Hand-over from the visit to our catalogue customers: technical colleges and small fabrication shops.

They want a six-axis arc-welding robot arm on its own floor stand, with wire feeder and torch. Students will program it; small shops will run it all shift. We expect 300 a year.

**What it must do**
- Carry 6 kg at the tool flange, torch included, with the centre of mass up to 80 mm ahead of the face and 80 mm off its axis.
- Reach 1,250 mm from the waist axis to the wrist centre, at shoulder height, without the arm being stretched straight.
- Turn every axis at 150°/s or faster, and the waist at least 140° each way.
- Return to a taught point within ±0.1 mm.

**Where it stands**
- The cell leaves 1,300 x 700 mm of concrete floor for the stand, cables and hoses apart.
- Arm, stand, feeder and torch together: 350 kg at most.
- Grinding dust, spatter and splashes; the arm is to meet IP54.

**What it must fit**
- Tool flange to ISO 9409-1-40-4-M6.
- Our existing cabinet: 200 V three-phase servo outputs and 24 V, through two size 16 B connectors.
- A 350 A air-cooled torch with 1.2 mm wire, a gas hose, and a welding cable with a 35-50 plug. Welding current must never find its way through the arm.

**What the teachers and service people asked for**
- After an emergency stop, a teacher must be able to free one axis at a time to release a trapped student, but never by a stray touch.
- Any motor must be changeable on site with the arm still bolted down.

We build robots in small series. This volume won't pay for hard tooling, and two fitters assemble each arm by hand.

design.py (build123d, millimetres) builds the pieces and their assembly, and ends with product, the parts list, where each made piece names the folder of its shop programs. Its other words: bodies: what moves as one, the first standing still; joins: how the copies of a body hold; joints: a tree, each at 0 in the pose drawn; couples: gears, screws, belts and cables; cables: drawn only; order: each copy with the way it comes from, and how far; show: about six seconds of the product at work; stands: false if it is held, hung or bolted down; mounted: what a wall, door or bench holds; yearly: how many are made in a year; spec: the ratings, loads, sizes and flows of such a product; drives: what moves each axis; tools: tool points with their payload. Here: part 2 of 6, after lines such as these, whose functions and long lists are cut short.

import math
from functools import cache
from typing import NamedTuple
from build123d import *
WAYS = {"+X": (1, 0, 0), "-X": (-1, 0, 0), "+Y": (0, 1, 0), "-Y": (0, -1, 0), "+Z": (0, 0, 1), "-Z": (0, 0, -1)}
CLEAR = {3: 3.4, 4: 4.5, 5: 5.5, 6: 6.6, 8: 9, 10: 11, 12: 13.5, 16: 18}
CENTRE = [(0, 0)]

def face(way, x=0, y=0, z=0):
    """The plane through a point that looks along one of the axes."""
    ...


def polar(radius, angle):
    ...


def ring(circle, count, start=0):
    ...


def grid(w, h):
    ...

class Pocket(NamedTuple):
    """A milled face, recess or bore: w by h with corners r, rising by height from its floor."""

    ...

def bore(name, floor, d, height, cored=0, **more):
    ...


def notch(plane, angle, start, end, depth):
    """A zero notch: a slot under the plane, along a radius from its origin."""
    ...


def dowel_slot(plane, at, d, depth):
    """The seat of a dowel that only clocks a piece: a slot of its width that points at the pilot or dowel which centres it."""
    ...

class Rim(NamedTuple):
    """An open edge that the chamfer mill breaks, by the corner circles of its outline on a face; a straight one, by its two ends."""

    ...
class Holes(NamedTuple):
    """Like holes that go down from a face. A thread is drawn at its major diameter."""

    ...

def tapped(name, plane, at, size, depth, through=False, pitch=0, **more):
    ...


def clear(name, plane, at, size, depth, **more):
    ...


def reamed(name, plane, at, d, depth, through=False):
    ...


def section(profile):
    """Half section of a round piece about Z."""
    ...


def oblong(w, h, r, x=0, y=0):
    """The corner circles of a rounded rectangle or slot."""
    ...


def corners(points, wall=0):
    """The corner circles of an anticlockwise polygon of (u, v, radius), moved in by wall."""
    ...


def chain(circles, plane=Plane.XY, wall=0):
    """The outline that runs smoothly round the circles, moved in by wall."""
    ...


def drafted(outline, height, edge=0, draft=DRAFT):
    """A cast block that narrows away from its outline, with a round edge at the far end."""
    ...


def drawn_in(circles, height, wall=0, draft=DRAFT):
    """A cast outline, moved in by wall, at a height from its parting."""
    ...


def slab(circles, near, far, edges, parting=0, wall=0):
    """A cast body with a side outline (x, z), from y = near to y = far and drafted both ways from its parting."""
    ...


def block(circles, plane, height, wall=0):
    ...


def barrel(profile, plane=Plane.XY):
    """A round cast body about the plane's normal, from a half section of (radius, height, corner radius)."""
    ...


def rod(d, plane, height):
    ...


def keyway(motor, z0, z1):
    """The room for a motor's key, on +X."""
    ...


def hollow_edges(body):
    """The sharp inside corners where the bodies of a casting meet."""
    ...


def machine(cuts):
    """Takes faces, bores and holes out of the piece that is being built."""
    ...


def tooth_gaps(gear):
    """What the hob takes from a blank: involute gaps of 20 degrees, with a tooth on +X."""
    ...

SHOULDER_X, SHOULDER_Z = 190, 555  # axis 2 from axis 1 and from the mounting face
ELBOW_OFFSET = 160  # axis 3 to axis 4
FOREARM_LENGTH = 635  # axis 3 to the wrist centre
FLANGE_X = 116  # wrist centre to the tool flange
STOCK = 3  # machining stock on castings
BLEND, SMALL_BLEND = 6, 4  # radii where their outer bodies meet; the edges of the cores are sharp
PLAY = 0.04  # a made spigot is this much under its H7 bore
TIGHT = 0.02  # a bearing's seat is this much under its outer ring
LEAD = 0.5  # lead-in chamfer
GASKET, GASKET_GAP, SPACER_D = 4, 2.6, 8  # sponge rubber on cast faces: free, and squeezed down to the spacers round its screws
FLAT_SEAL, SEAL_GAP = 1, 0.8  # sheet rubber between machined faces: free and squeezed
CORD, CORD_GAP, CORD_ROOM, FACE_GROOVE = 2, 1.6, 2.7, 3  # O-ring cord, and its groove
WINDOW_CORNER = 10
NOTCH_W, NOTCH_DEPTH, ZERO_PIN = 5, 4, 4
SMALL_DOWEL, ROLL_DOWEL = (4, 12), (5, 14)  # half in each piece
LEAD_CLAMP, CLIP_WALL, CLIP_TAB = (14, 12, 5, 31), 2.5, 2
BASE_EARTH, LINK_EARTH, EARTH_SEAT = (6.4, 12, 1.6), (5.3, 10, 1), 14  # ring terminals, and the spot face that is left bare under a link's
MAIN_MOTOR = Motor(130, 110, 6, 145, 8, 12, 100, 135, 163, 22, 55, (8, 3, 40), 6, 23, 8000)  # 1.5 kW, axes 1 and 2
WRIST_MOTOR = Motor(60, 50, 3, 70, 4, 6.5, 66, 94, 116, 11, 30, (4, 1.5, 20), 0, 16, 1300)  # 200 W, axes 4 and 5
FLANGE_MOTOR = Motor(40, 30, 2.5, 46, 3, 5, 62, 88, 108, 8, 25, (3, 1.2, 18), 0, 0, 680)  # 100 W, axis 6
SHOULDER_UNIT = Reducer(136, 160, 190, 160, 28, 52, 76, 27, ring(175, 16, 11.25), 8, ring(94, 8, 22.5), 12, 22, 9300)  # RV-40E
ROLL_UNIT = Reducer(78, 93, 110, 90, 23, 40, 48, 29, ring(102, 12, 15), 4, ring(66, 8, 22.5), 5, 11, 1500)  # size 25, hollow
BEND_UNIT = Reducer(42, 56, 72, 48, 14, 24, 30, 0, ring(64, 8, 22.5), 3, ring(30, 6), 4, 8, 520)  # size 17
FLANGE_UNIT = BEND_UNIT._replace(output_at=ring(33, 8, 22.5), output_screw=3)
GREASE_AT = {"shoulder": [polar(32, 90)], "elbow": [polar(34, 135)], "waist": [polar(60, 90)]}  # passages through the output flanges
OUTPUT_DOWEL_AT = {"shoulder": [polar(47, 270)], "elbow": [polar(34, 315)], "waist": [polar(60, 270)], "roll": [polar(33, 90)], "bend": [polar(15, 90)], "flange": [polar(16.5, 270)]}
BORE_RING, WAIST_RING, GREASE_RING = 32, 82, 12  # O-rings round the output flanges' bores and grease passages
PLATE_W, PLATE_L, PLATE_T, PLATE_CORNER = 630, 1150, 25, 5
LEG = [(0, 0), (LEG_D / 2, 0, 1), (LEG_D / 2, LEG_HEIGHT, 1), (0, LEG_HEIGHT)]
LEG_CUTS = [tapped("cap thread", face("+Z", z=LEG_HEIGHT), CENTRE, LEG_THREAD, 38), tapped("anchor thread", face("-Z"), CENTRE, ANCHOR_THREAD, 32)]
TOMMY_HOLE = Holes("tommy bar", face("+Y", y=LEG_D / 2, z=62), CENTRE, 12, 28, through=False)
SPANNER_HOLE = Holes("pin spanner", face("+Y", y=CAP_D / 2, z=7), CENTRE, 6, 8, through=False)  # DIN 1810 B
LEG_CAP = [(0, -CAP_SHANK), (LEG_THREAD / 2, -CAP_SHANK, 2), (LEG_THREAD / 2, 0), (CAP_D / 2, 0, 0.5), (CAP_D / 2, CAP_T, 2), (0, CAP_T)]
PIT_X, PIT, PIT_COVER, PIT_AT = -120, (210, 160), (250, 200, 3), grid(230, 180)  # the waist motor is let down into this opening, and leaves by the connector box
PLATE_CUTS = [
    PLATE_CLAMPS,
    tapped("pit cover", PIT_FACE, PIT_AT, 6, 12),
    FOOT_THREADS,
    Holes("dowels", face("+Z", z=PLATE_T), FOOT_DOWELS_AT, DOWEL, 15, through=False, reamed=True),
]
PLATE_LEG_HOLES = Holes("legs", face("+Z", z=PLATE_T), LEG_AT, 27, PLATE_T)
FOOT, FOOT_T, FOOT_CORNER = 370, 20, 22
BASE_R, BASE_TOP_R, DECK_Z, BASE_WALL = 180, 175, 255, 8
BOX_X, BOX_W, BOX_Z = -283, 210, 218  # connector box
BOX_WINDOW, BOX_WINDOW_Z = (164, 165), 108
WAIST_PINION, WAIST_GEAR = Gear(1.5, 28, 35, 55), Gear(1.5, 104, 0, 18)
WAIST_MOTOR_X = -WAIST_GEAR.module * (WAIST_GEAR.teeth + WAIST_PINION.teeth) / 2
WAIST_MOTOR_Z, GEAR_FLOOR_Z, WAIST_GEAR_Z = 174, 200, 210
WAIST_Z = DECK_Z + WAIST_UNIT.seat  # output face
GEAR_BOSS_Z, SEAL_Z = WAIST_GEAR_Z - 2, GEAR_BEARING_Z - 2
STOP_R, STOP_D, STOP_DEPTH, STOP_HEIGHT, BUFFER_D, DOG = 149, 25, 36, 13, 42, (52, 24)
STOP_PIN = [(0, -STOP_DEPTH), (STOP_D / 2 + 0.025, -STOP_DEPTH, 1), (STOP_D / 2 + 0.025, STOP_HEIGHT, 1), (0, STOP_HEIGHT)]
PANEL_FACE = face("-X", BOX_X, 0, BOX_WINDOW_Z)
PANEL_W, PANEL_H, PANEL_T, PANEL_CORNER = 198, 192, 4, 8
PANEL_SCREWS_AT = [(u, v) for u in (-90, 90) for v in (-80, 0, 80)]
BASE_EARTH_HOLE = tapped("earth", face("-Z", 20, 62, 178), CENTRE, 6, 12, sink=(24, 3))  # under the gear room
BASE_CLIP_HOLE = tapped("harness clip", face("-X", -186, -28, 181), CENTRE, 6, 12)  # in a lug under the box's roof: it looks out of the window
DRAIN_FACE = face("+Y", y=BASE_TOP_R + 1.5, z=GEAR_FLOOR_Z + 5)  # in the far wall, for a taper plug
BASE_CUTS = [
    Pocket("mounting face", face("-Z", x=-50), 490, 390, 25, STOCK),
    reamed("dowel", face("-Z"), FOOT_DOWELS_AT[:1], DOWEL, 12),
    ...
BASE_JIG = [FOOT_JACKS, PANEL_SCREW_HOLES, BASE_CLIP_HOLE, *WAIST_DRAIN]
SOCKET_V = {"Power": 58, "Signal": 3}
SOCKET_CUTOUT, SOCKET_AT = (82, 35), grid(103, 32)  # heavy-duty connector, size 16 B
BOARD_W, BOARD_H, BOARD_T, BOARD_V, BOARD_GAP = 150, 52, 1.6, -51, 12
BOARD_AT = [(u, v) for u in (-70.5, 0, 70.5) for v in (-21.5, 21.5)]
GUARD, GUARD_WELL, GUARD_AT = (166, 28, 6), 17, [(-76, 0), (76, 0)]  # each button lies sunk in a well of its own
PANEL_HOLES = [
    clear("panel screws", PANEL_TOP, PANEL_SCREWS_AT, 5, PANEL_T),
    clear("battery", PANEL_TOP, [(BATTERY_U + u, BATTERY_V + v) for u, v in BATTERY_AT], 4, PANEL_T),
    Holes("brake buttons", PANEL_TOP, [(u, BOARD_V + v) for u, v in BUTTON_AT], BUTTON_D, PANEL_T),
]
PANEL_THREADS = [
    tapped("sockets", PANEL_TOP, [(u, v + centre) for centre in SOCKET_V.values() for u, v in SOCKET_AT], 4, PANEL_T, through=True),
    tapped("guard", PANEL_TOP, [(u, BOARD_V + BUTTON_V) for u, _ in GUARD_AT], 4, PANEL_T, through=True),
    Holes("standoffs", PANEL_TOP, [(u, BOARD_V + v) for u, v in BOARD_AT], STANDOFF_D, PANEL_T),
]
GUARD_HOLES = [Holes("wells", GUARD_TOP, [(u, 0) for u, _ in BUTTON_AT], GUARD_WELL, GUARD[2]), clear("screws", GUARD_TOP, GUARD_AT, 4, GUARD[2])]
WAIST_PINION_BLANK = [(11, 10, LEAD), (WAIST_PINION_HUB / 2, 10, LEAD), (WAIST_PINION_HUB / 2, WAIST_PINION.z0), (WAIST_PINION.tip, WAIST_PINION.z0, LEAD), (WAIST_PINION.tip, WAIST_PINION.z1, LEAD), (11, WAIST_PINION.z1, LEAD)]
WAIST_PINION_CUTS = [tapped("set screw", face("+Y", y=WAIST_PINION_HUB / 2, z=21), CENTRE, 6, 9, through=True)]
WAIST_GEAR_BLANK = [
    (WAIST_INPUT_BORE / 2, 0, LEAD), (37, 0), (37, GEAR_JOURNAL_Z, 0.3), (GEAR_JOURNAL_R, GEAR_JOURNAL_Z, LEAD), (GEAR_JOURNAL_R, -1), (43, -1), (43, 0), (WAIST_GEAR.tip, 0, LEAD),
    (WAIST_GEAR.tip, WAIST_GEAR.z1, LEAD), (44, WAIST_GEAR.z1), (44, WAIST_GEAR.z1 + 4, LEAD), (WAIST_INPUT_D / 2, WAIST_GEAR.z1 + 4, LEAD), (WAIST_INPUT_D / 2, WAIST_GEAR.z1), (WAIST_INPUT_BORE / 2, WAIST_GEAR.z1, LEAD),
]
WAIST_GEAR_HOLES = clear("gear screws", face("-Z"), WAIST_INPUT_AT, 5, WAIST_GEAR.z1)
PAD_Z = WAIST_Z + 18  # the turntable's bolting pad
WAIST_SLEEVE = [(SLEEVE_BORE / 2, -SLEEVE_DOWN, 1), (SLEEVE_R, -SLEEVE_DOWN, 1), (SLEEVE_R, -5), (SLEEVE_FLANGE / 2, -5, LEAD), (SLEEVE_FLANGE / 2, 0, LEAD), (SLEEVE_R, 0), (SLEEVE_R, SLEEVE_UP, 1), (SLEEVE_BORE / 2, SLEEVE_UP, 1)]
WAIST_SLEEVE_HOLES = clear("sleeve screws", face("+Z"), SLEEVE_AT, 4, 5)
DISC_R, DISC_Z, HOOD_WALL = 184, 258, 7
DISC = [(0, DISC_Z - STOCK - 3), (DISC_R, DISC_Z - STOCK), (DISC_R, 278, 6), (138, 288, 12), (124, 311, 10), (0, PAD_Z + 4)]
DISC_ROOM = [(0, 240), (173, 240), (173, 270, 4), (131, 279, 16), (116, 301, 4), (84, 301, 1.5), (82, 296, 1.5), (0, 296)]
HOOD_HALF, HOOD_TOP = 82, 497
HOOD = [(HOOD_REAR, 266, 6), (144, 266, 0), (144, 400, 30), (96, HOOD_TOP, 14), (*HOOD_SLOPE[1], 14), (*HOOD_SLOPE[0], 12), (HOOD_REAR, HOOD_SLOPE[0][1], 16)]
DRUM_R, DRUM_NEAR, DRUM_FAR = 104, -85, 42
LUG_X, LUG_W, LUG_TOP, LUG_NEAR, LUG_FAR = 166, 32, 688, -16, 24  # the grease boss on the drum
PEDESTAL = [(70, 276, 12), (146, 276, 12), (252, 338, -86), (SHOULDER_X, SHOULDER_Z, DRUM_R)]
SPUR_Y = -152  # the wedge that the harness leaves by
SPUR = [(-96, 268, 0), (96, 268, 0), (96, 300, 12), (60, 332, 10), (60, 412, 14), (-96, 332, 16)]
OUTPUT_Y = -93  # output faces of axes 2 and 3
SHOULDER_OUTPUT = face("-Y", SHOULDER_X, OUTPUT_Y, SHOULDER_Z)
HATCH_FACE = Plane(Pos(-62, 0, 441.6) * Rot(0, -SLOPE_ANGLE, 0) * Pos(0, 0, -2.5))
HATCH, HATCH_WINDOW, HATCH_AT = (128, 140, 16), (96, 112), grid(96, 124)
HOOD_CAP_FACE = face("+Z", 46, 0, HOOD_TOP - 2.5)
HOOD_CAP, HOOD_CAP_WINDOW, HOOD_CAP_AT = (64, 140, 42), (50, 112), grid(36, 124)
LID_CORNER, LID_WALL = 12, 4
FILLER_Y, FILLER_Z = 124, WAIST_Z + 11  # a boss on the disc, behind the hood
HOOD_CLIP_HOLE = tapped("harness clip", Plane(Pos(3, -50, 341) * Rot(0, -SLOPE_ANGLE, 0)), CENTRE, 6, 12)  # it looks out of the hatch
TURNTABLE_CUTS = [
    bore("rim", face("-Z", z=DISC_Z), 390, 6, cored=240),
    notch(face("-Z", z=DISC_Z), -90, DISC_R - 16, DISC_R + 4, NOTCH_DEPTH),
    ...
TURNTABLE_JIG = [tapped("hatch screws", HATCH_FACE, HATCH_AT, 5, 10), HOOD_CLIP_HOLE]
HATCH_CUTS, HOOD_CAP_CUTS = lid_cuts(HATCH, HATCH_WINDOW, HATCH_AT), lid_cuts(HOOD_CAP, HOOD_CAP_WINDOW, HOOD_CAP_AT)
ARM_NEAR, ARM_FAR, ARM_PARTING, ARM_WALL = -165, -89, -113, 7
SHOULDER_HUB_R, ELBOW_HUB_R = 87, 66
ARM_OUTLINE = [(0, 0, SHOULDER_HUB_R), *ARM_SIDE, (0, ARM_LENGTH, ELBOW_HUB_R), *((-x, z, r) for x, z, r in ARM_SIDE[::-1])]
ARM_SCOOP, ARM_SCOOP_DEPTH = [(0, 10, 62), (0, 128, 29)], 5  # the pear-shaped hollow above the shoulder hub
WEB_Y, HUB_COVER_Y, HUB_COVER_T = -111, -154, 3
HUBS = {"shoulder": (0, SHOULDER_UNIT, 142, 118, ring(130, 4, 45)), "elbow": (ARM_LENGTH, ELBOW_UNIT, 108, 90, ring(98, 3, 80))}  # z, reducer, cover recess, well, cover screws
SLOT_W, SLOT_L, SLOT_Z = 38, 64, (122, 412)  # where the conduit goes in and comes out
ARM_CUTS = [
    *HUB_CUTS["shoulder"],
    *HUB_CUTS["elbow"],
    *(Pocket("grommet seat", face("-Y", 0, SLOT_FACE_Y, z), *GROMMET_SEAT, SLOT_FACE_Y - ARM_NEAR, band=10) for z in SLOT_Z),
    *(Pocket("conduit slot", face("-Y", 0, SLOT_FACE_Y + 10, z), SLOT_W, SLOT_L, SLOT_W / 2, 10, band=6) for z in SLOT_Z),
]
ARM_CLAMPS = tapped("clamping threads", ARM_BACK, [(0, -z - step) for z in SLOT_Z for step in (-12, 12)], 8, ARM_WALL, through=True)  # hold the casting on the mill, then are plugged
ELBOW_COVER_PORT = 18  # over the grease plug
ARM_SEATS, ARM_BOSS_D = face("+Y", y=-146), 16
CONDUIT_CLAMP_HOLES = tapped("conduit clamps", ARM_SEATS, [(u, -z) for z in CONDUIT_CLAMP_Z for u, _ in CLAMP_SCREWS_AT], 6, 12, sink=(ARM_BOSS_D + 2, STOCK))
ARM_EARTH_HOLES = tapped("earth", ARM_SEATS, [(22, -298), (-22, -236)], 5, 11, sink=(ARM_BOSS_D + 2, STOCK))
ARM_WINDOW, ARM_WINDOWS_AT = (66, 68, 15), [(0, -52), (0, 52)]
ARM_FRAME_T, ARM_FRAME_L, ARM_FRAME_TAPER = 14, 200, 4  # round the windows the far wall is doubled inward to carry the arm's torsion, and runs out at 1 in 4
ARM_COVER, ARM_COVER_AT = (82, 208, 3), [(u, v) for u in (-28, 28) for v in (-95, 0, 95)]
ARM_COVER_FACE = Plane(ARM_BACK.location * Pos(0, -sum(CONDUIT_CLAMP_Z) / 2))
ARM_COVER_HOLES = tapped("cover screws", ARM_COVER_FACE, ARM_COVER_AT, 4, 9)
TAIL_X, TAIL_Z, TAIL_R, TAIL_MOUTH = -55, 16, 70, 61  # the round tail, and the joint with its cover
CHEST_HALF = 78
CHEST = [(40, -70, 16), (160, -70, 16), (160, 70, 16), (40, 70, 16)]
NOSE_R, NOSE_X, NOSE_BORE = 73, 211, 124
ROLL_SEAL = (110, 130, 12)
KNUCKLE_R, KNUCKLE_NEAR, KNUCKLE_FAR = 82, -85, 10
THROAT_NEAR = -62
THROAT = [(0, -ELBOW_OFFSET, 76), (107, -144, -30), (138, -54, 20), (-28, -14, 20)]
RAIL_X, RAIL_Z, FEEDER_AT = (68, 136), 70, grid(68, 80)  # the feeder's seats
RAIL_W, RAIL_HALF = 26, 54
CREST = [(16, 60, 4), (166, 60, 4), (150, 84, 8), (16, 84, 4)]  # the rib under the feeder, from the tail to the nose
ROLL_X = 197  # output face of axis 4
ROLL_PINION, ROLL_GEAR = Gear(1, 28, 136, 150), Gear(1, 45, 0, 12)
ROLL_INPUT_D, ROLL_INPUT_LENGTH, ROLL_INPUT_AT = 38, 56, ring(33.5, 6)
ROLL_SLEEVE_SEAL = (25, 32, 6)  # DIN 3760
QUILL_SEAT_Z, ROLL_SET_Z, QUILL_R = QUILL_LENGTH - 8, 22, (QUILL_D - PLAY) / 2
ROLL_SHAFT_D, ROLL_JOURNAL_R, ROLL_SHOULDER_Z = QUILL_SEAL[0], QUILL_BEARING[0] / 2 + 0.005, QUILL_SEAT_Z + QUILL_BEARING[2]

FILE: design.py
ROLL_SHAFT = [(0, 6), (ROLL_SHAFT_D / 2, 6, 1), (ROLL_SHAFT_D / 2, QUILL_SEAT_Z - 1), (ROLL_JOURNAL_R, QUILL_SEAT_Z), (ROLL_JOURNAL_R, ROLL_SHOULDER_Z), (11.5, ROLL_SHOULDER_Z), (11.5, ROLL_PINION.z0), (ROLL_PINION.tip, ROLL_PINION.z0, LEAD), (ROLL_PINION.tip, ROLL_PINION.z1, LEAD), (0, ROLL_PINION.z1)]
ROLL_SHAFT_CUTS = [
    reamed("motor shaft", face("-Z", z=6), CENTRE, WRIST_MOTOR.shaft, 25),
    tapped("set screw", face("+Y", y=ROLL_SHAFT_D / 2, z=ROLL_SET_Z), CENTRE, 5, 5, through=True),
    Pocket("keyway", face("+X", 4, 0, 15), WRIST_MOTOR.key[0], 28, WRIST_MOTOR.key[0] / 2, ROLL_SHAFT_D / 2 - 4),  # right through the wall, since the bore is blind
]
ROLL_GEAR_BORE = 26
ROLL_GEAR_BLANK = [(ROLL_GEAR_BORE / 2, 0, LEAD), (ROLL_GEAR.tip, 0, LEAD), (ROLL_GEAR.tip, ROLL_GEAR.z1, LEAD), (ROLL_INPUT_D / 2, ROLL_GEAR.z1, 0.3), (ROLL_INPUT_D / 2, ROLL_GEAR.z1 - 2), (ROLL_GEAR_BORE / 2, ROLL_GEAR.z1 - 2)]
ROLL_GEAR_HOLES = Holes("gear screws", face("-Z"), ROLL_INPUT_AT, 3.2, ROLL_GEAR.z1 - 2)
OUTPUT_RECESS = 2.5  # of a piece on a strain wave unit, whose case stands 3 back from its output face
ROLL_FLANGE_R, ROLL_FLANGE_T, ROLL_RIM_T, NECK_PILOT = 72, 26, 9, 88
NECK_AT, NECK_DOWEL_AT = [polar(65, side + step) for side in (90, 270) for step in (-21, -7, 7, 21)], [(55, 0)]  # a driver passes over and under the forearm
ROLL_SLEEVE_D, ROLL_SLEEVE_BORE, ROLL_SLEEVE_LENGTH, ROLL_SLEEVE_AT = ROLL_SLEEVE_SEAL[0], 20, 123, ring(36, 3)
ROLL_FLANGE_TOP = ROLL_FLANGE_T + 4
ROLL_FLANGE = [
    (ROLL_SLEEVE_D / 2, CORD_GAP), (BORE_RING / 2 + CORD, CORD_GAP), (BORE_RING / 2 + CORD, 0), (ROLL_UNIT.output / 2, 0), (ROLL_UNIT.output / 2, -OUTPUT_RECESS, LEAD),
    (ROLL_SEAL[0] / 2, -OUTPUT_RECESS, 1.5), (ROLL_SEAL[0] / 2, ROLL_FLANGE_T - ROLL_RIM_T), (ROLL_FLANGE_R, ROLL_FLANGE_T - ROLL_RIM_T, LEAD), (ROLL_FLANGE_R, ROLL_FLANGE_T, LEAD),
    ((NECK_PILOT - PLAY) / 2, ROLL_FLANGE_T), ((NECK_PILOT - PLAY) / 2, ROLL_FLANGE_TOP, LEAD),
    (ROLL_SLEEVE_D / 2 + CORD_GAP, ROLL_FLANGE_TOP, 0.3), (ROLL_SLEEVE_D / 2 + CORD_GAP, ROLL_FLANGE_TOP - CORD_ROOM), (ROLL_SLEEVE_D / 2, ROLL_FLANGE_TOP - CORD_ROOM),
]
ROLL_FLANGE_CUTS = [
    clear("output screws", face("+Z", z=12), ROLL_UNIT.output_at, ROLL_UNIT.output_screw, 12, sink=(10, ROLL_FLANGE_TOP - 12)),
    tapped("forearm screws", face("+Z", z=ROLL_FLANGE_T), NECK_AT, 5, ROLL_RIM_T, through=True),
    tapped("sleeve screws", face("+Z", z=ROLL_FLANGE_TOP), ROLL_SLEEVE_AT, 3, 8),
    *(dowel_slot(face("-Z"), [*CENTRE, (u, -v)], ROLL_DOWEL[0], ROLL_DOWEL[1] / 2 + 0.5) for u, v in OUTPUT_DOWEL_AT["roll"]),
    reamed("forearm dowel", face("+Z", z=ROLL_FLANGE_T), NECK_DOWEL_AT, ROLL_DOWEL[0], ROLL_DOWEL[1] / 2),
    notch(face("+Z", z=ROLL_FLANGE_T), 0, ROLL_FLANGE_R - 6, ROLL_FLANGE_R + 5, ROLL_RIM_T + 0.5),
]
ROLL_SLEEVE = [(ROLL_SLEEVE_BORE / 2, -ROLL_SLEEVE_LENGTH, LEAD), ((ROLL_SLEEVE_D - PLAY) / 2, -ROLL_SLEEVE_LENGTH, 1), ((ROLL_SLEEVE_D - PLAY) / 2, 0), (22, 0), (22, 4, LEAD), (ROLL_SLEEVE_BORE / 2, 4, 1)]
ROLL_SLEEVE_HOLES = clear("screws", face("+Z", z=4), ROLL_SLEEVE_AT, 3, 4)

# Wire feeder box: a tray and a cover of sheet steel, measured from the middle of its underside
FEEDER_X, FEEDER_L, FEEDER_W, FEEDER_H, SHEET = 81, 232, 120, 66, 2
TRAY_BEND, COVER_BEND, TRAY_CORNER = 2, 2, 6  # a square bar is welded into each corner of the tray
TRAY_W = FEEDER_W - 2 * SHEET
FEEDER_SEAL, FEEDER_SEAL_GAP = (FEEDER_L, TRAY_W - 2), 3  # sponge rubber between the tray's rim and the cover
TRAY_AT = [(sum(RAIL_X) / 2 - FEEDER_X + u, v) for u, v in FEEDER_AT]
FEEDER_SCREWS_AT = [(-102, 18), (102, 18)]  # along and up each side
CLINCH_HOLE = 5.4  # for self-clinching nuts M4
FEED_FEET_AT = [(-38, 44), (21, 44), (21, -44), (80, -44)]  # the feed drive has screws of its own, in steel sleeves
WIRE_Y, WIRE_Z, OUTLET_D = 10, 34, 30
INLET_AT, INLET_D = (-62, 28), 24  # gas hose, on the far side
WIRE_INLET_D = 12  # at the rear
# Welding current comes in on the far side, by a 35-50 panel socket in its keyed hole. Its bolt is put in through the near side, under the cover
CURRENT_AT, CURRENT_D, CURRENT_KEY, CURRENT_FLANGE, BOLT_WAY = (74, 26), 31, (4, 18), 38, 25  # the key: width, and reach from the middle
FEED_LEAD_AT, FEED_LEAD_D = (98, -40), 10

# ======================================================================================
# Forearm and axis 5
# ======================================================================================
NECK_X, NECK_FLANGE_T, NECK_FLANGE_R, NECK_R, NECK_BORE = ROLL_X + ROLL_FLANGE_T, 11, ROLL_FLANGE_R, 49, 83
FOREARM_R, FOREARM_HALF, FOREARM_RIM = 55, 60, 10
FOREARM_OUTLINE = [(334, 0, 34), (388, -12, FOREARM_R - 12), (FOREARM_LENGTH, 0, FOREARM_R), (388, 12, FOREARM_R - 12)]
FORK_X, FORK_HALF, CHEEK_Y = 524, 42, 50
BEND_Y = 31  # output face of axis 5
BEND_OUTPUT = face("-Y", FOREARM_LENGTH, BEND_Y)
BELT_CENTRES, PULLEY_TEETH, BELT_PITCH, BELT_W, PULLEY_Y, PULLEY_W = 190, 24, 5, 9, 62, 14  # HTD 500-5M
PULLEY_D = PULLEY_TEETH * BELT_PITCH / math.pi - 1.14
BEND_MOTOR_FACE = face("+Y", FOREARM_LENGTH - BELT_CENTRES, 46)
MOTOR_PLATE, MOTOR_PLATE_SHIFT, MOTOR_PLATE_AT = (112, 62, 6), -3, grid(94, 44)
MOTOR_PLATE_FACE = Plane(BEND_MOTOR_FACE.location * Pos(MOTOR_PLATE_SHIFT, 0))
FORK_BEARING, FORK_CAP_D, FORK_CAP_FLANGE, FORK_CAP_AT = (45, 58, 7), 66, 82, ring(74, 4, 45)  # 6809
FORK_CAP_FACE = face("-Y", FOREARM_LENGTH, -CHEEK_Y)
SIDE_COVER_H, SIDE_COVER_WALL, SIDE_COVER_EDGE = 22, 4, 11
SIDE_COVER_INSET, SIDE_COVER_DRAFT = 1.5, 3
SIDE_COVER_AT = [(x, side * z) for x, z in ((366, 33), (512, 40), (588, 40)) for side in (-1, 1)]
RECESS_Y = CHEEK_Y + 2  # the floors under the side covers
NECK_CLAMP_Y = 40
NECK_CLAMP_HOLE = clear("lead clamp", face("+Y", 346, RECESS_Y), CENTRE, LEAD_CLAMP[2], RECESS_Y - NECK_CLAMP_Y)
FOREARM_EARTH_HOLE = tapped("earth", face("-Y", 346, 1.5 - RECESS_Y), CENTRE, 5, 10, through=True, sink=(EARTH_SEAT, 1.5))  # under the near cover
WRIST_CLIP_HOLES = tapped("lead and socket clips", face("-Y", y=-RECESS_Y), [(575, 24), (511, -25), (511, 25)], 4, RECESS_Y - FORK_HALF, through=True)
ZERO_X, ZERO_Z = -40, 24  # from axis 5
BEND_ZERO_HOLE = reamed("zero pin", face("+Y", FOREARM_LENGTH + ZERO_X, RECESS_Y, ZERO_Z), CENTRE, ZERO_PIN, RECESS_Y - FORK_HALF, through=True)
NECK_HOLES = clear("flange screws", face("-X", NECK_X), NECK_AT, 5, NECK_FLANGE_T)
NECK_BACK_FACE = bore("screw face", face("+X", NECK_X + NECK_FLANGE_T), 160, 5, island=2 * NECK_R + 2)  # it runs out in the neck's fillet, and leaves no square step
FOREARM_CUTS = [
    *(Pocket("cover face", face(way, 495, side * FOREARM_HALF), 410, 130, 25, STOCK) for way, side in (("+Y", 1), ("-Y", -1))),
    *(tapped("cover screws", face(way, 0, side * FOREARM_HALF), SIDE_COVER_AT, 4, 11) for way, side in (("+Y", 1), ("-Y", -1))),
    bore("bend unit seat", face("+Y", FOREARM_LENGTH, BEND_Y + BEND_UNIT.front), BEND_UNIT.flange + 2, 8, cored=48),
    bore("bend unit pilot", face("+Y", FOREARM_LENGTH, BEND_Y + 3), BEND_UNIT.body, BEND_UNIT.front - 3, cored=48, lead=LEAD, fit=True),
    tapped("bend unit screws", face("+Y", FOREARM_LENGTH, BEND_Y + BEND_UNIT.front), BEND_UNIT.case_at, 3, 10, through=True),
    Pocket("motor plate seat", MOTOR_PLATE_FACE, MOTOR_PLATE[0] + 6, MOTOR_PLATE[1] + 2, 10, 7),
    tapped("motor plate screws", MOTOR_PLATE_FACE, MOTOR_PLATE_AT, 4, 10, through=True),
    bore("cap seat", FORK_CAP_FACE, FORK_CAP_FLANGE + 2, STOCK, cored=58),
    bore("cap bore", FORK_CAP_FACE.offset(FORK_HALF - CHEEK_Y - 1), FORK_CAP_D, CHEEK_Y - FORK_HALF + 1, cored=58, lead=LEAD, fit=True),
    tapped("cap screws", FORK_CAP_FACE, FORK_CAP_AT, 3, CHEEK_Y - FORK_HALF, through=True),
    bore("flange face", face("-X", NECK_X), 156, 6, cored=80),
    bore("flange pilot", face("-X", NECK_X + 5), NECK_PILOT, 5, cored=80, lead=LEAD, fit=True),
    NECK_HOLES,
    dowel_slot(face("-X", NECK_X), CENTRE + NECK_DOWEL_AT, ROLL_DOWEL[0], ROLL_DOWEL[1] / 2 + 0.5),
    NECK_CLAMP_HOLE,
    FOREARM_EARTH_HOLE,
    WRIST_CLIP_HOLES,
    BEND_ZERO_HOLE,
]
FOREARM_RIMS = [
    *(Rim("cover face", face(way, y=side * FOREARM_HALF), drawn_in(FOREARM_OUTLINE, FOREARM_HALF)) for way, side in (("+Y", 1), ("-Y", -1))),
    Rim("flange face", face("-X", NECK_X), [(0, 0, NECK_FLANGE_R)]),
]
NECK_BACK_RIM = Rim("screw face", NECK_BACK_FACE.floor, [(0, 0, NECK_FLANGE_R)])
SIDE_COVER_HOLES = clear("screws", face("+Z", z=SIDE_COVER_H - 6), SIDE_COVER_AT, 4, SIDE_COVER_H - 6, sink=(8, 6))
SIDE_COVER_CUTS = [Pocket("joint face", face("-Z", 495), 410, 130, 25, STOCK), SIDE_COVER_HOLES]
SIDE_COVER_RIMS = [
    Rim("joint face", face("-Z"), drawn_in(FOREARM_OUTLINE, STOCK, SIDE_COVER_INSET, SIDE_COVER_DRAFT)),
    *(Rim("counterbore", face("+Z", z=SIDE_COVER_H), [(u, v, SIDE_COVER_HOLES.sink[0] / 2)], outside=False) for u, v in SIDE_COVER_AT),
]
MOTOR_PLATE_TOP = face("+Z", z=MOTOR_PLATE[2])
MOTOR_PLATE_CUTS = [
    bore("motor pilot", face("+Z", -MOTOR_PLATE_SHIFT, 0, -0.5), WRIST_MOTOR.pilot, MOTOR_PLATE[2] + 0.5, fit=True),
    *(Pocket("tensioning slot", face("+Z", u, v, -0.5), 8.5, 4.5, 2.25, MOTOR_PLATE[2] + 0.5) for u, v in MOTOR_PLATE_AT),
    tapped("motor screws", MOTOR_PLATE_TOP, [(u - MOTOR_PLATE_SHIFT, v) for u, v in WRIST_MOTOR.holes], 4, MOTOR_PLATE[2], through=True),
]
FORK_CAP_DEPTH, FORK_SEAT_DEPTH, FORK_CAP_T, FORK_CAP_BORE = 17, 10, 4, 40
FORK_CAP = [((FORK_BEARING[1] - TIGHT) / 2, -FORK_CAP_DEPTH, LEAD), ((FORK_CAP_D - PLAY) / 2, -FORK_CAP_DEPTH, LEAD), ((FORK_CAP_D - PLAY) / 2, 0), (FORK_CAP_FLANGE / 2, 0, LEAD), (FORK_CAP_FLANGE / 2, FORK_CAP_T, LEAD), (FORK_CAP_BORE / 2, FORK_CAP_T, 1), (FORK_CAP_BORE / 2, -6), (27, -6), (27, -FORK_SEAT_DEPTH), ((FORK_BEARING[1] - TIGHT) / 2, -FORK_SEAT_DEPTH)]
FORK_CAP_HOLES = clear("screws", face("+Z", z=FORK_CAP_T), FORK_CAP_AT, 3, FORK_CAP_T)
# The coil of axis 6's leads lies in an acetal drum on the fork cap, under a slide disc in the cover, and touches no casting
COIL_ROOM_R, COIL_WALL, COIL_FLOOR, COIL_DRUM_H, COIL_BORE, COIL_DRUM_AT = 41.5, 2, 4, 23, 34, ring(56, 2, 90)
COIL_EXIT, COIL_EXIT_W, SLIDE_DISC = 153, 30, (81, 0.5)  # the angle and width of the gap in its wall
COIL_DRUM = [
    (COIL_BORE / 2, -5, LEAD), (FORK_CAP_BORE / 2 - 0.1, -5, LEAD), (FORK_CAP_BORE / 2 - 0.1, 0), (COIL_ROOM_R + COIL_WALL, 0, LEAD),
    (COIL_ROOM_R + COIL_WALL, COIL_DRUM_H, LEAD), (COIL_ROOM_R, COIL_DRUM_H, LEAD), (COIL_ROOM_R, COIL_FLOOR), (COIL_BORE / 2, COIL_FLOOR, 1.5),
]
COIL_DRUM_CUTS = [
    clear("screws", face("+Z", z=COIL_FLOOR - 2), COIL_DRUM_AT, 3, COIL_FLOOR - 2, sink=(6.5, 2)),
    Holes("cap screw heads", face("+Z", z=COIL_FLOOR), FORK_CAP_AT, 7, COIL_FLOOR),
    bore("lead exit", face("+Z", *polar(COIL_ROOM_R, COIL_EXIT), COIL_FLOOR - 1.5), COIL_EXIT_W, COIL_DRUM_H - COIL_FLOOR + 1.5),
]
COIL_DRUM_THREADS = tapped("drum screws", FORK_CAP_HOLES.face, COIL_DRUM_AT, 3, 7)

# ======================================================================================
# Wrist, axis 6 and torch
# ======================================================================================
# Anaerobic flange sealant closes the wrist's machined joints: the neck flange, the bend unit's case and output, the fork cap, the collar and the tool flange
WRIST_HALF, WRIST_X, WRIST_R, WRIST_SPIGOT, WRIST_ROOM = 31, 60, 39, 72, 45
WRIST_OUTLINE = [(-36, -10, 25), (40, -27, 8), (40, 27, 8), (-36, 10, 25)]
TRUNNION_Y, TRUNNION_BORE = -41, 39
TRUNNION_ROOT = FORK_CAP_DEPTH - CHEEK_Y + 0.5  # clear of the bearing: the bend unit alone locates the wrist sideways
WRIST_OUTPUT_HOLES = clear("output screws", face("-Y", y=BEND_Y - 5.5), BEND_UNIT.output_at, 4, 5.5, sink=(7.5, 4))
WRIST_CUTS = [
    bore("front face", face("+X", WRIST_X), 90, 6, cored=40),
    bore("collar spigot", face("+X", WRIST_X - 3), 110, 3, island=WRIST_SPIGOT - 0.1, lead=LEAD, fit=True),
    tapped("collar screws", face("+X", WRIST_X), FLANGE_UNIT.case_at, 3, 10),
    bore("hub face", face("+Y", y=BEND_Y + OUTPUT_RECESS), 62, STOCK),
    bore("output pilot", face("+Y", y=BEND_Y), BEND_UNIT.output, OUTPUT_RECESS, lead=LEAD, fit=True),
    *(dowel_slot(face("+Y", y=BEND_Y), [*CENTRE, (u, -v)], SMALL_DOWEL[0], BEND_Y - WRIST_ROOM / 2 + 1) for u, v in OUTPUT_DOWEL_AT["bend"]),
    reamed("zero pin", face("+Y", ZERO_X, WRIST_HALF, ZERO_Z), CENTRE, ZERO_PIN, 5),
    bore("trunnion end", face("-Y", y=TRUNNION_Y), 60, STOCK, cored=30),
    bore("trunnion", face("-Y", y=TRUNNION_ROOT), 82, TRUNNION_ROOT - TRUNNION_Y, island=FORK_BEARING[0] + 0.01, lead=LEAD, fit=True),
    bore("lead passage", face("-Y", y=-WRIST_ROOM / 2 + 1), TRUNNION_BORE, 1 - WRIST_ROOM / 2 - TRUNNION_Y, cored=30, lead=LEAD),
    WRIST_OUTPUT_HOLES,
]
# The collar and the tool flange are measured from the motor's face and from the output face
COLLAR_D, COLLAR_LENGTH, COLLAR_SEAT, COLLAR_WEB, FLANGE_SET_Z = 80, 48, 16, 6, 6.5
COLLAR_LIP = 2.7  # it stops 0.3 short of the housing's shoulder, so the collar bears on the screwed face alone
FLANGE_OUTPUT_X = WRIST_X + COLLAR_SEAT + FLANGE_UNIT.seat
FLANGE_SEAL = (50, FLANGE_UNIT.flange, 7)  # DIN 3760
COLLAR = [(FLANGE_MOTOR.pilot / 2, 0, 0.3), (WRIST_SPIGOT / 2, 0), (WRIST_SPIGOT / 2, -COLLAR_LIP, 0.3), (COLLAR_D / 2, -COLLAR_LIP, LEAD), (COLLAR_D / 2, 34), (38, COLLAR_LENGTH, 0.3), (FLANGE_UNIT.flange / 2, COLLAR_LENGTH, LEAD), (FLANGE_UNIT.flange / 2, COLLAR_SEAT), (25, COLLAR_SEAT, LEAD), (25, COLLAR_WEB), (FLANGE_MOTOR.pilot / 2, COLLAR_WEB)]
COLLAR_CUTS = [
    tapped("motor screws", face("-Z"), FLANGE_MOTOR.holes, 3, COLLAR_WEB, through=True),
    clear("unit screws", face("-Z"), FLANGE_UNIT.case_at, 3, COLLAR_SEAT),
]
KEY_HOLE = Holes("key access", face("-Y", y=-COLLAR_D / 2, z=FLANGE_SET_Z), CENTRE, ZERO_PIN, 26)
COLLAR_NOTCH = notch(face("-Y", y=-COLLAR_D / 2), 90, 20, 40, 2)
TOOL_T = FLANGE_X - FLANGE_OUTPUT_X
TOOL_FLOOR = TOOL_T - 6
TOOL_RIM, TOOL_RECESS, TOOL_AT, TOOL_DOWEL_AT = 50, 25, ring(40, 4, 45), [(0, 20)]  # ISO 9409-1-40-4-M6
TOOL_FLANGE = [(0, 0), (FLANGE_UNIT.output / 2, 0), (FLANGE_UNIT.output / 2, -OUTPUT_RECESS, LEAD), (TOOL_RIM / 2 - 0.01, -OUTPUT_RECESS, LEAD), (TOOL_RIM / 2 - 0.01, TOOL_T, 1), (TOOL_RECESS / 2, TOOL_T, 0.3), (TOOL_RECESS / 2, TOOL_FLOOR), (0, TOOL_FLOOR)]
TOOL_FLANGE_CUTS = [
    clear("output screws", face("+Z", z=TOOL_FLOOR), FLANGE_UNIT.output_at, FLANGE_UNIT.output_screw, TOOL_FLOOR, sink=(6, TOOL_T - TOOL_FLOOR)),
    *(dowel_slot(face("-Z"), [*CENTRE, (u, -v)], SMALL_DOWEL[0], SMALL_DOWEL[1] / 2 + 0.5) for u, v in OUTPUT_DOWEL_AT["flange"]),
    notch(face("+Z", z=TOOL_T), 0, TOOL_RIM / 2 - 4, TOOL_RIM / 2 + 5, NOTCH_DEPTH),
    tapped("tool screws", face("+Z", z=TOOL_T), TOOL_AT, 6, 11),
    Holes("tool dowel", face("+Z", z=TOOL_T), TOOL_DOWEL_AT, 6, 7, through=False, reamed=True),
]
INSULATOR_T, SENSOR_D, SENSOR_T, SENSOR_NOSE, SENSOR_NOSE_D = 10, 58, 22, 14, 26
INSULATOR = [(0, -4), (TOOL_RECESS / 2 - 0.05, -4, LEAD), (TOOL_RECESS / 2 - 0.05, 0), (SENSOR_D / 2, 0, LEAD), (SENSOR_D / 2, INSULATOR_T, LEAD), (0, INSULATOR_T)]
# Each sensor screw lies in an insulating bush, whose cup sleeves its head and is shut by a cap; the bushes also clock the sensor. The dowel's hole is blind
BUSH_D, BUSH_SEAT, CUP_D, CUP_BORE, CUP_FLOOR, CUP_H = 8, 9, 13, 10.4, 2, 15
INSULATOR_CUTS = [Holes("bushes", face("+Z", z=INSULATOR_T), TOOL_AT, BUSH_D, INSULATOR_T), reamed("dowel", face("-Z"), [(u, -v) for u, v in TOOL_DOWEL_AT], 6, 4.5)]
SHANK_X = FLANGE_X + INSULATOR_T + SENSOR_T + SENSOR_NOSE
# The shank is centred on the sensor's nose and drawn onto it by one long screw; each joint from here to the torch has two dowels
SHANK_D, SHANK_LENGTH, SHANK_SCREW, SHANK_FLAT_Y, SHANK_DOWELS_AT = 34, 55, 8, -7, ring(18, 2)
SHANK = [(CLEAR[SHANK_SCREW] / 2, 0), (SENSOR_NOSE_D / 2, 0), (SENSOR_NOSE_D / 2, -3, LEAD), (SHANK_D / 2, -3, LEAD), (SHANK_D / 2, SHANK_LENGTH, 2), (CLEAR[SHANK_SCREW] / 2, SHANK_LENGTH)]
BRACKET_T, BRACKET_FOOT_X, BRACKET_HEAD_X, BRACKET_HEAD_Z = 10, 201, 258, 84
BRACKET_FOOT_AT, FOOT_PINS_AT = ([(BRACKET_FOOT_X + u, v) for u, v in grid(13, 19)[k::2]] for k in (0, 1))
BRACKET_HEAD_AT, HEAD_PINS_AT = ([(BRACKET_HEAD_X + side * step, BRACKET_HEAD_Z) for side in (-1, 1)] for step in (6, 14))
BRACKET = [(BRACKET_FOOT_X, 0, 18), (223, 58, -12), (BRACKET_HEAD_X + 10, BRACKET_HEAD_Z, 9), (206, 68, 20)]
SHANK_FLAT = face("-Y", y=SHANK_FLAT_Y, z=-SHANK_X)
SHANK_CUTS = [
    Pocket("bracket flat", face("-Y", y=SHANK_FLAT_Y, z=SHANK_LENGTH - 9), 60, 52, 10, SHANK_D / 2 + SHANK_FLAT_Y),
    tapped("bracket screws", SHANK_FLAT, [(-z, x) for x, z in BRACKET_FOOT_AT], 6, 12),
    reamed("bracket dowels", SHANK_FLAT, [(-z, x) for x, z in FOOT_PINS_AT], SMALL_DOWEL[0], SMALL_DOWEL[1] / 2),
    *(dowel_slot(face("-Z"), [*CENTRE, at], SMALL_DOWEL[0], SMALL_DOWEL[1] / 2 + 1) for at in SHANK_DOWELS_AT),
]
BRACKET_HOLES = clear("screws", face("+Z", z=BRACKET_T), BRACKET_FOOT_AT + BRACKET_HEAD_AT, 6, BRACKET_T)
BRACKET_PAIRS = [[(u, -v) for u, v in pair] for pair in (FOOT_PINS_AT, HEAD_PINS_AT[::-1])]  # on its joint face
BRACKET_DOWELS = [
    reamed("dowels", face("-Z"), [pair[0] for pair in BRACKET_PAIRS], SMALL_DOWEL[0], BRACKET_T, through=True),
    *(dowel_slot(face("-Z"), pair, SMALL_DOWEL[0], SMALL_DOWEL[1] / 2 + 0.5) for pair in BRACKET_PAIRS),
]
TORCH_X, TORCH_Z, TORCH_LENGTH, TORCH_D = 238, 109, 62, 30
BOOT_R, BOOT_ANGLE, BOOT_LEAN = 66, 75, 28  # the curved cable boot
TORCH_CABLE_D, TORCH_NECK_D = 27, 12
NECK_BEND_R, NECK_ANGLE, NECK_STRAIGHT, NOZZLE_LENGTH, STICK_OUT = 150, 30, 22, 58, 12


# ======================================================================================
# Made pieces: floor plate and base
# ======================================================================================
def make_floor_plate():
    with BuildPart() as plate:
        with BuildSketch():
            RectangleRounded(PLATE_W, PLATE_L, PLATE_CORNER)
            with Locations((PIT_X, 0)):
                RectangleRounded(*PIT, 20, mode=Mode.SUBTRACT)
        extrude(amount=PLATE_T)
        machine([PLATE_LEG_HOLES, *PLATE_CUTS])
    return plate.part


def make_pit_cover():
    with BuildPart() as cover:
        with BuildSketch():
            RectangleRounded(*PIT_COVER[:2], 10)
            with Locations(*PIT_AT):
                Circle(CLEAR[6] / 2, mode=Mode.SUBTRACT)
        extrude(amount=PIT_COVER[2])
    return cover.part


def make_leg():
    with BuildPart() as leg:
        revolve(section(LEG), Axis.Z)
        machine([*LEG_CUTS, TOMMY_HOLE])
    return leg.part


def make_leg_cap():
    with BuildPart() as cap:
        revolve(section(LEG_CAP), Axis.Z)
        machine([SPANNER_HOLE])
    return cap.part


def box_plan(wall=0):
    return oblong(200, BOX_W - 2 * wall, 14 - wall, x=BOX_X + (94 if not wall else 112))


@cache
def base_skin():
    parting = face("+Z", z=-STOCK)
    with BuildPart() as skin:
        add(barrel([(0, -STOCK), (BASE_R, -STOCK), (BASE_TOP_R, DECK_Z + STOCK, 6), (0, DECK_Z + STOCK)]))
        add(drafted(chain(box_plan(), parting), BOX_Z + STOCK, 8, draft=1.1))
        add(drafted(chain(oblong(FOOT, FOOT, FOOT_CORNER), parting), FOOT_T + STOCK, 3))
        fillet(hollow_edges(skin.part), BLEND)
        split(bisect_by=PANEL_FACE, keep=Keep.BOTTOM)
    return skin.part


@cache
def base_room():
    """The hollow under the deck, and the grease room of the waist gears."""
    motor = face("+Z", WAIST_MOTOR_X)
    with BuildPart() as room:
        add(barrel([(0, -10), (BASE_R - BASE_WALL, -10), (BASE_TOP_R - BASE_WALL, DECK_Z - 12, 8), (0, DECK_Z - 12)]))
        add(block(box_plan(BASE_WALL + 2), face("+Z", z=-10), BOX_Z + 2))
        add(block(oblong(*BOX_WINDOW, 12), PANEL_FACE.offset(-20), 34))
        add(barrel([(0, 182), (39, 182, 3), (44, 187, 3), (95, 187, 10), (95, 222, 4), (115, 224, 8), (115, DECK_Z), (0, DECK_Z)]), mode=Mode.SUBTRACT)
        add(rod(80, motor.offset(GEAR_FLOOR_Z - 2), 50), mode=Mode.SUBTRACT)
        add(block(oblong(138, 138, 14), motor.offset(WAIST_MOTOR_Z - STOCK), GEAR_FLOOR_Z - WAIST_MOTOR_Z + STOCK - 2), mode=Mode.SUBTRACT)
        add(block(oblong(56, 50, 20, -STOP_R), face("+Z", z=GEAR_FLOOR_Z - 4), 52), mode=Mode.SUBTRACT)
        add(block(oblong(18, 54, 9, y=-18), DRAIN_FACE, -87), mode=Mode.SUBTRACT)
        add(rod(20, BASE_EARTH_HOLE.face.offset(-12), 14), mode=Mode.SUBTRACT)
        add(block(oblong(16, 56, 8, y=-20), BASE_CLIP_HOLE.face, -20), mode=Mode.SUBTRACT)
        add(barrel([(0, 175), (26, 175), (26, GEAR_FLOOR_Z), (44, GEAR_FLOOR_Z), (45, GEAR_BOSS_Z + STOCK), (58, GEAR_BOSS_Z + STOCK, 2), (60, GEAR_FLOOR_Z, 4), (87, GEAR_FLOOR_Z, 6), (88, DECK_Z + 10), (0, DECK_Z + 10)]))
        add(barrel([(0, 160), (52, 160), (52, WAIST_MOTOR_Z + 12, 4), (30, WAIST_MOTOR_Z + 14, 4), (30, 234, 5), (0, 234)], motor))
    return room.part

def make_base():
    with BuildPart() as base:
        add(base_skin())
        add(base_room(), mode=Mode.SUBTRACT)
        machine(BASE_CUTS + BASE_JIG)
    return base.part


def make_panel():
    with BuildPart() as panel:
        with BuildSketch():
            RectangleRounded(PANEL_W, PANEL_H, PANEL_CORNER)
            with Locations(*((0, v) for v in SOCKET_V.values())):
                RectangleRounded(*SOCKET_CUTOUT, 2, mode=Mode.SUBTRACT)
        extrude(amount=PANEL_T)
        machine(PANEL_HOLES + PANEL_THREADS)
    return panel.part


def make_button_guard():
    with BuildPart() as guard:
        with BuildSketch():
            RectangleRounded(*GUARD[:2], 6)
        extrude(amount=GUARD[2])
        machine(GUARD_HOLES)
    return guard.part


def make_stop_pin():
    with BuildPart() as pin:
        revolve(section(STOP_PIN), Axis.Z)
    return pin.part


def gasket(outside, corner, window, at, hole=SPACER_D, thickness=GASKET, lip=2):
    with BuildPart() as sheet:
        with BuildSketch():
            RectangleRounded(*outside, corner)
            RectangleRounded(*(size - 2 * lip for size in window), WINDOW_CORNER, mode=Mode.SUBTRACT)
            with Locations(*at):
                Circle(hole / 2, mode=Mode.SUBTRACT)
        extrude(amount=thickness)
    return sheet.part


def lugged_gasket(outside, window, at, screw, outward):
    """Sheet rubber with a lug round each screw."""
    with BuildPart() as sheet:
        with BuildSketch():
            add(window)
            for x, y in at:
                with Locations(Pos(x, y) * Rot(0, 0, outward(x, y)) * Pos(15)):
                    SlotCenterToCenter(30, 14, mode=Mode.SUBTRACT)
        opening = extrude(amount=FLAT_SEAL, mode=Mode.PRIVATE)
        extrude(outside, FLAT_SEAL)
        add(opening, mode=Mode.SUBTRACT)
        machine([clear("screws", face("+Z", z=FLAT_SEAL), at, screw, FLAT_SEAL)])
    return sheet.part


def make_panel_gasket():
    return gasket((PANEL_W, PANEL_H), PANEL_CORNER, BOX_WINDOW, PANEL_SCREWS_AT)


def make_brake_board():
    with BuildPart() as board:
        with BuildSketch():
            Rectangle(BOARD_W, BOARD_H)
            with Locations(*BOARD_AT):
                Circle(1.6, mode=Mode.SUBTRACT)
        extrude(amount=BOARD_T)
    return board.part


def make_waist_pinion():
    with BuildPart() as pinion:
        revolve(section(WAIST_PINION_BLANK), Axis.Z)
        add(tooth_gaps(WAIST_PINION), mode=Mode.SUBTRACT)
        add(keyway(MAIN_MOTOR, 0, WAIST_PINION.z1), mode=Mode.SUBTRACT)
        machine(WAIST_PINION_CUTS)
    return pinion.part


def make_waist_gear():
    with BuildPart() as gear:
        revolve(section(WAIST_GEAR_BLANK), Axis.Z)
        machine([WAIST_GEAR_HOLES])
        add(tooth_gaps(WAIST_GEAR), mode=Mode.SUBTRACT)
    return gear.part


def make_waist_sleeve():
    with BuildPart() as sleeve:
        revolve(section(WAIST_SLEEVE), Axis.Z)
        machine([WAIST_SLEEVE_HOLES])
    return sleeve.part


# ======================================================================================
# Made pieces: turntable and lower arm
# ======================================================================================
@cache
def turntable_skin():
    with BuildPart() as skin:
        add(barrel(DISC))
        add(slab(corners(HOOD), -HOOD_HALF, HOOD_HALF, (8, 8)))
        add(slab(PEDESTAL, DRUM_NEAR, DRUM_FAR + STOCK, (3, 14)))
        add(slab(oblong(LUG_W, 60, 5, LUG_X, LUG_TOP - 30), LUG_NEAR, LUG_FAR, (3, 3)))
        add(drafted(chain(corners(SPUR), face("-Y", y=-70)), -70 - SPUR_Y, 8))
        fillet(hollow_edges(skin.part), SMALL_BLEND)
        add(barrel([(0, 70), (12, 70), (10.5, FILLER_Y + STOCK, 1.5), (0, FILLER_Y + STOCK)], face("+Y", z=FILLER_Z)))
    return skin.part


@cache
def turntable_room():
    """The hollow under the disc, and the cable room in the hood with its two hatches."""
    inner = HOOD_HALF - HOOD_WALL
    with BuildPart() as room:
        add(block(corners(HOOD, HOOD_WALL + 5), face("-Y", y=inner), 2 * inner))
        add(block([(x, z, r - HOOD_WALL - 1) for x, z, r in PEDESTAL], face("-Y", y=DRUM_FAR - HOOD_WALL), DRUM_FAR - HOOD_WALL + inner - 1))
        add(block(corners(SPUR, HOOD_WALL + 5), face("-Y", y=-60), -60 - SPUR_Y - HOOD_WALL))
        add(rod(2 * DRUM_R - 2, face("-Y", SHOULDER_X, 100, SHOULDER_Z), 200), mode=Mode.SUBTRACT)
        add(barrel(DISC), mode=Mode.SUBTRACT)
        add(rod(2 * inner + 6, face("+Z", z=WAIST_Z), PAD_Z + STOCK - WAIST_Z), mode=Mode.SUBTRACT)
        add([rod(18, Plane(place).offset(-18), 18) for plane, at in ((HATCH_FACE, HATCH_AT), (HOOD_CAP_FACE, HOOD_CAP_AT)) for place in (plane.location * Pos(u, v) for u, v in at)], mode=Mode.SUBTRACT)
        add(rod(18, HOOD_CLIP_HOLE.face.offset(-36), 36), mode=Mode.SUBTRACT)
        for plane, lid, window in ((HATCH_FACE, HATCH, HATCH_WINDOW), (HOOD_CAP_FACE, HOOD_CAP, HOOD_CAP_WINDOW)):
            add(block(oblong(*window, WINDOW_CORNER), plane.offset(-22), 23))
            add(block(oblong(lid[0] + 3, lid[1] + 3, LID_CORNER), plane, 6))
        add(barrel(DISC_ROOM))
        add(rod(42, face("+Z", z=290), 50))
        add(block(oblong(*DOG, 3, STOP_R + 3), face("+Z", z=DISC_Z - 6), 32), mode=Mode.SUBTRACT)
    return room.part


def drum_room(unit, motor, output, far, wall, belly):
    """The cored grease room between a reducer and its motor."""
    back, end = -unit.length - 2, OUTPUT_Y - far
    recess, pilot, nose = unit.flange / 2 - 2, unit.spigot / 2 - STOCK, motor.pilot / 2 - STOCK
    swell = [(belly, end + wall, 8), (belly, back - 2, 8), (pilot, back, 2)] if belly else [(pilot, end + wall, 5)]
    return barrel([(0, end - 10), (nose, end - 10), (nose, end + wall), *swell, (pilot, STOCK - unit.seat), (recess, STOCK - unit.seat, 2), (recess, 2), (0, 2)], output)


def shoulder_room():
    return drum_room(SHOULDER_UNIT, MAIN_MOTOR, SHOULDER_OUTPUT, DRUM_FAR, 22, DRUM_R - 12)


def make_turntable():
    with BuildPart() as turntable:
        add(turntable_skin())
        add(turntable_room(), mode=Mode.SUBTRACT)
        add(shoulder_room(), mode=Mode.SUBTRACT)
        machine(TURNTABLE_CUTS + TURNTABLE_JIG)
    return turntable.part


def lid(sizes, cuts):
    w, h, height = sizes
    with BuildPart() as cover:
        with BuildSketch():
            RectangleRounded(w, h, LID_CORNER)
        extrude(amount=height)
        chamfer(cover.faces().sort_by(Axis.Z)[-1].edges(), 1)
        machine(cuts)
    return cover.part


def make_hatch():
    return lid(HATCH, HATCH_CUTS)


def make_hood_cap():
    return lid(HOOD_CAP, HOOD_CAP_CUTS)


def make_hatch_gasket():
    return gasket(HATCH[:2], LID_CORNER, HATCH_WINDOW, HATCH_AT)


def make_hood_cap_gasket():
    return gasket(HOOD_CAP[:2], LID_CORNER, HOOD_CAP_WINDOW, HOOD_CAP_AT)


@cache
def arm_skin():
    with BuildPart() as skin:
        add(slab(ARM_OUTLINE, ARM_NEAR, ARM_FAR - 2, (13, 9), ARM_PARTING))
        for z, unit, _, well, _ in HUBS.values():
            add(barrel([(0, -8), (unit.output / 2 + 8.5, -8), (unit.output / 2 + 8, STOCK, 1.5), (0, STOCK)], face("+Y", 0, ARM_FAR, z)))
            add(barrel([(0, STOCK), (well / 2 - 1.5, STOCK, 3), (well / 2, 60), (0, 60)], face("-Y", 0, WEB_Y, z)), mode=Mode.SUBTRACT)
        add(drafted(chain(ARM_SCOOP, face("-Y", y=ARM_NEAR - 1)), -ARM_SCOOP_DEPTH - 1, draft=25), mode=Mode.SUBTRACT)
    return skin.part


@cache
def arm_room():
    """The cable way up the arm, with its windows, their frame, and bosses."""
    near, far = ARM_NEAR + ARM_WALL + 4, ARM_FAR - 2 - ARM_WALL
    with BuildPart() as room:
        add(slab(ARM_OUTLINE, near, far, (7, 4), ARM_PARTING, ARM_WALL))
        for z, _, recess, _, _ in HUBS.values():
            add(rod(recess + 22, face("-Y", z=z), 200), mode=Mode.SUBTRACT)
        add(block(oblong(52, 190, 20, y=268), face("-Y", y=near + 2), 6))
        for z in SLOT_Z:
            add(block(oblong(SLOT_W - 6, SLOT_L - 6, SLOT_W / 2 - 3, y=z), face("-Y", y=near + 5), 22))
        with BuildSketch(Plane(ARM_COVER_FACE.origin, x_dir=WAYS["+Z"], z_dir=WAYS["+X"])):
            Trapezoid(ARM_FRAME_L + 2 * ARM_FRAME_TAPER * ARM_FRAME_T, ARM_FRAME_T, math.degrees(math.atan(1 / ARM_FRAME_TAPER)), align=(Align.CENTER, Align.MIN))
        extrude(amount=SHOULDER_HUB_R, both=True, mode=Mode.SUBTRACT)
        add([block(oblong(*ARM_WINDOW, u, v), ARM_COVER_FACE, -ARM_FRAME_T - 2) for u, v in ARM_WINDOWS_AT])
        add([rod(ARM_BOSS_D, Plane(place).offset(STOCK - 18), 18) for holes in (CONDUIT_CLAMP_HOLES, ARM_EARTH_HOLES) for place in holes.places()], mode=Mode.SUBTRACT)
    return room.part


def make_lower_arm():
    with BuildPart() as arm:
        add(arm_skin())
        add(arm_room(), mode=Mode.SUBTRACT)
        machine([*ARM_CUTS, ARM_CLAMPS, ARM_COVER_HOLES, CONDUIT_CLAMP_HOLES, ARM_EARTH_HOLES])
    return arm.part


def make_arm_cover():
    with BuildPart() as cover:
        with BuildSketch():
            RectangleRounded(*ARM_COVER[:2], LID_CORNER)
            with Locations(*ARM_COVER_AT):
                Circle(CLEAR[4] / 2, mode=Mode.SUBTRACT)
        extrude(amount=ARM_COVER[2])
    return cover.part


def hub_cover(hub, port=0):
    _, _, recess, _, at = HUBS[hub]
    with BuildPart() as cover:
        with BuildSketch():
            Circle(recess / 2 - 0.5)
            with Locations(*at):
                Circle(CLEAR[4] / 2, mode=Mode.SUBTRACT)
            if port:
                with Locations(*GREASE_AT[hub]):
                    Circle(port / 2, mode=Mode.SUBTRACT)
        extrude(amount=HUB_COVER_T)
    return cover.part


def make_shoulder_cover():
    return hub_cover("shoulder")


def make_elbow_cover():
    return hub_cover("elbow", ELBOW_COVER_PORT)


# ======================================================================================
# Made pieces: elbow
# ======================================================================================
@cache
def elbow_skin():
    tail = TAIL_X - 3 - STOCK
    with BuildPart() as skin:
        add(slab(corners(CHEST), -CHEST_HALF, CHEST_HALF, (11, 11)))
        add(barrel([(0, tail - 2), (TAIL_R, tail), (TAIL_R, 20, 60), (60, 62), (0, 62)], face("+X", z=TAIL_Z)))
        add(slab(THROAT, THROAT_NEAR, KNUCKLE_FAR - 2, (12, 5)))
        add(barrel([(0, -KNUCKLE_FAR - STOCK), (KNUCKLE_R + 1.2, -KNUCKLE_FAR - STOCK, 8), (KNUCKLE_R + 1.5, 0), (KNUCKLE_R - 0.5, -KNUCKLE_NEAR, 3), (0, -KNUCKLE_NEAR)], face("-Y", z=-ELBOW_OFFSET)))
        fillet(hollow_edges(skin.part), BLEND)
        add(barrel([(0, 150), (NOSE_R - 1.5, 150, 4), (NOSE_R, 186, 30), (NOSE_R, NOSE_X + STOCK), (0, NOSE_X + STOCK + 2)], face("+X")))
        fillet(hollow_edges(skin.part), BLEND)
        for x in RAIL_X:
            add(slab(oblong(RAIL_W, 20, 4, x, RAIL_Z + STOCK + 1 - 10), -RAIL_HALF, RAIL_HALF, (0, 0)))
        add(slab(corners(CREST), -4, 4, (2, 2)))
    return skin.part
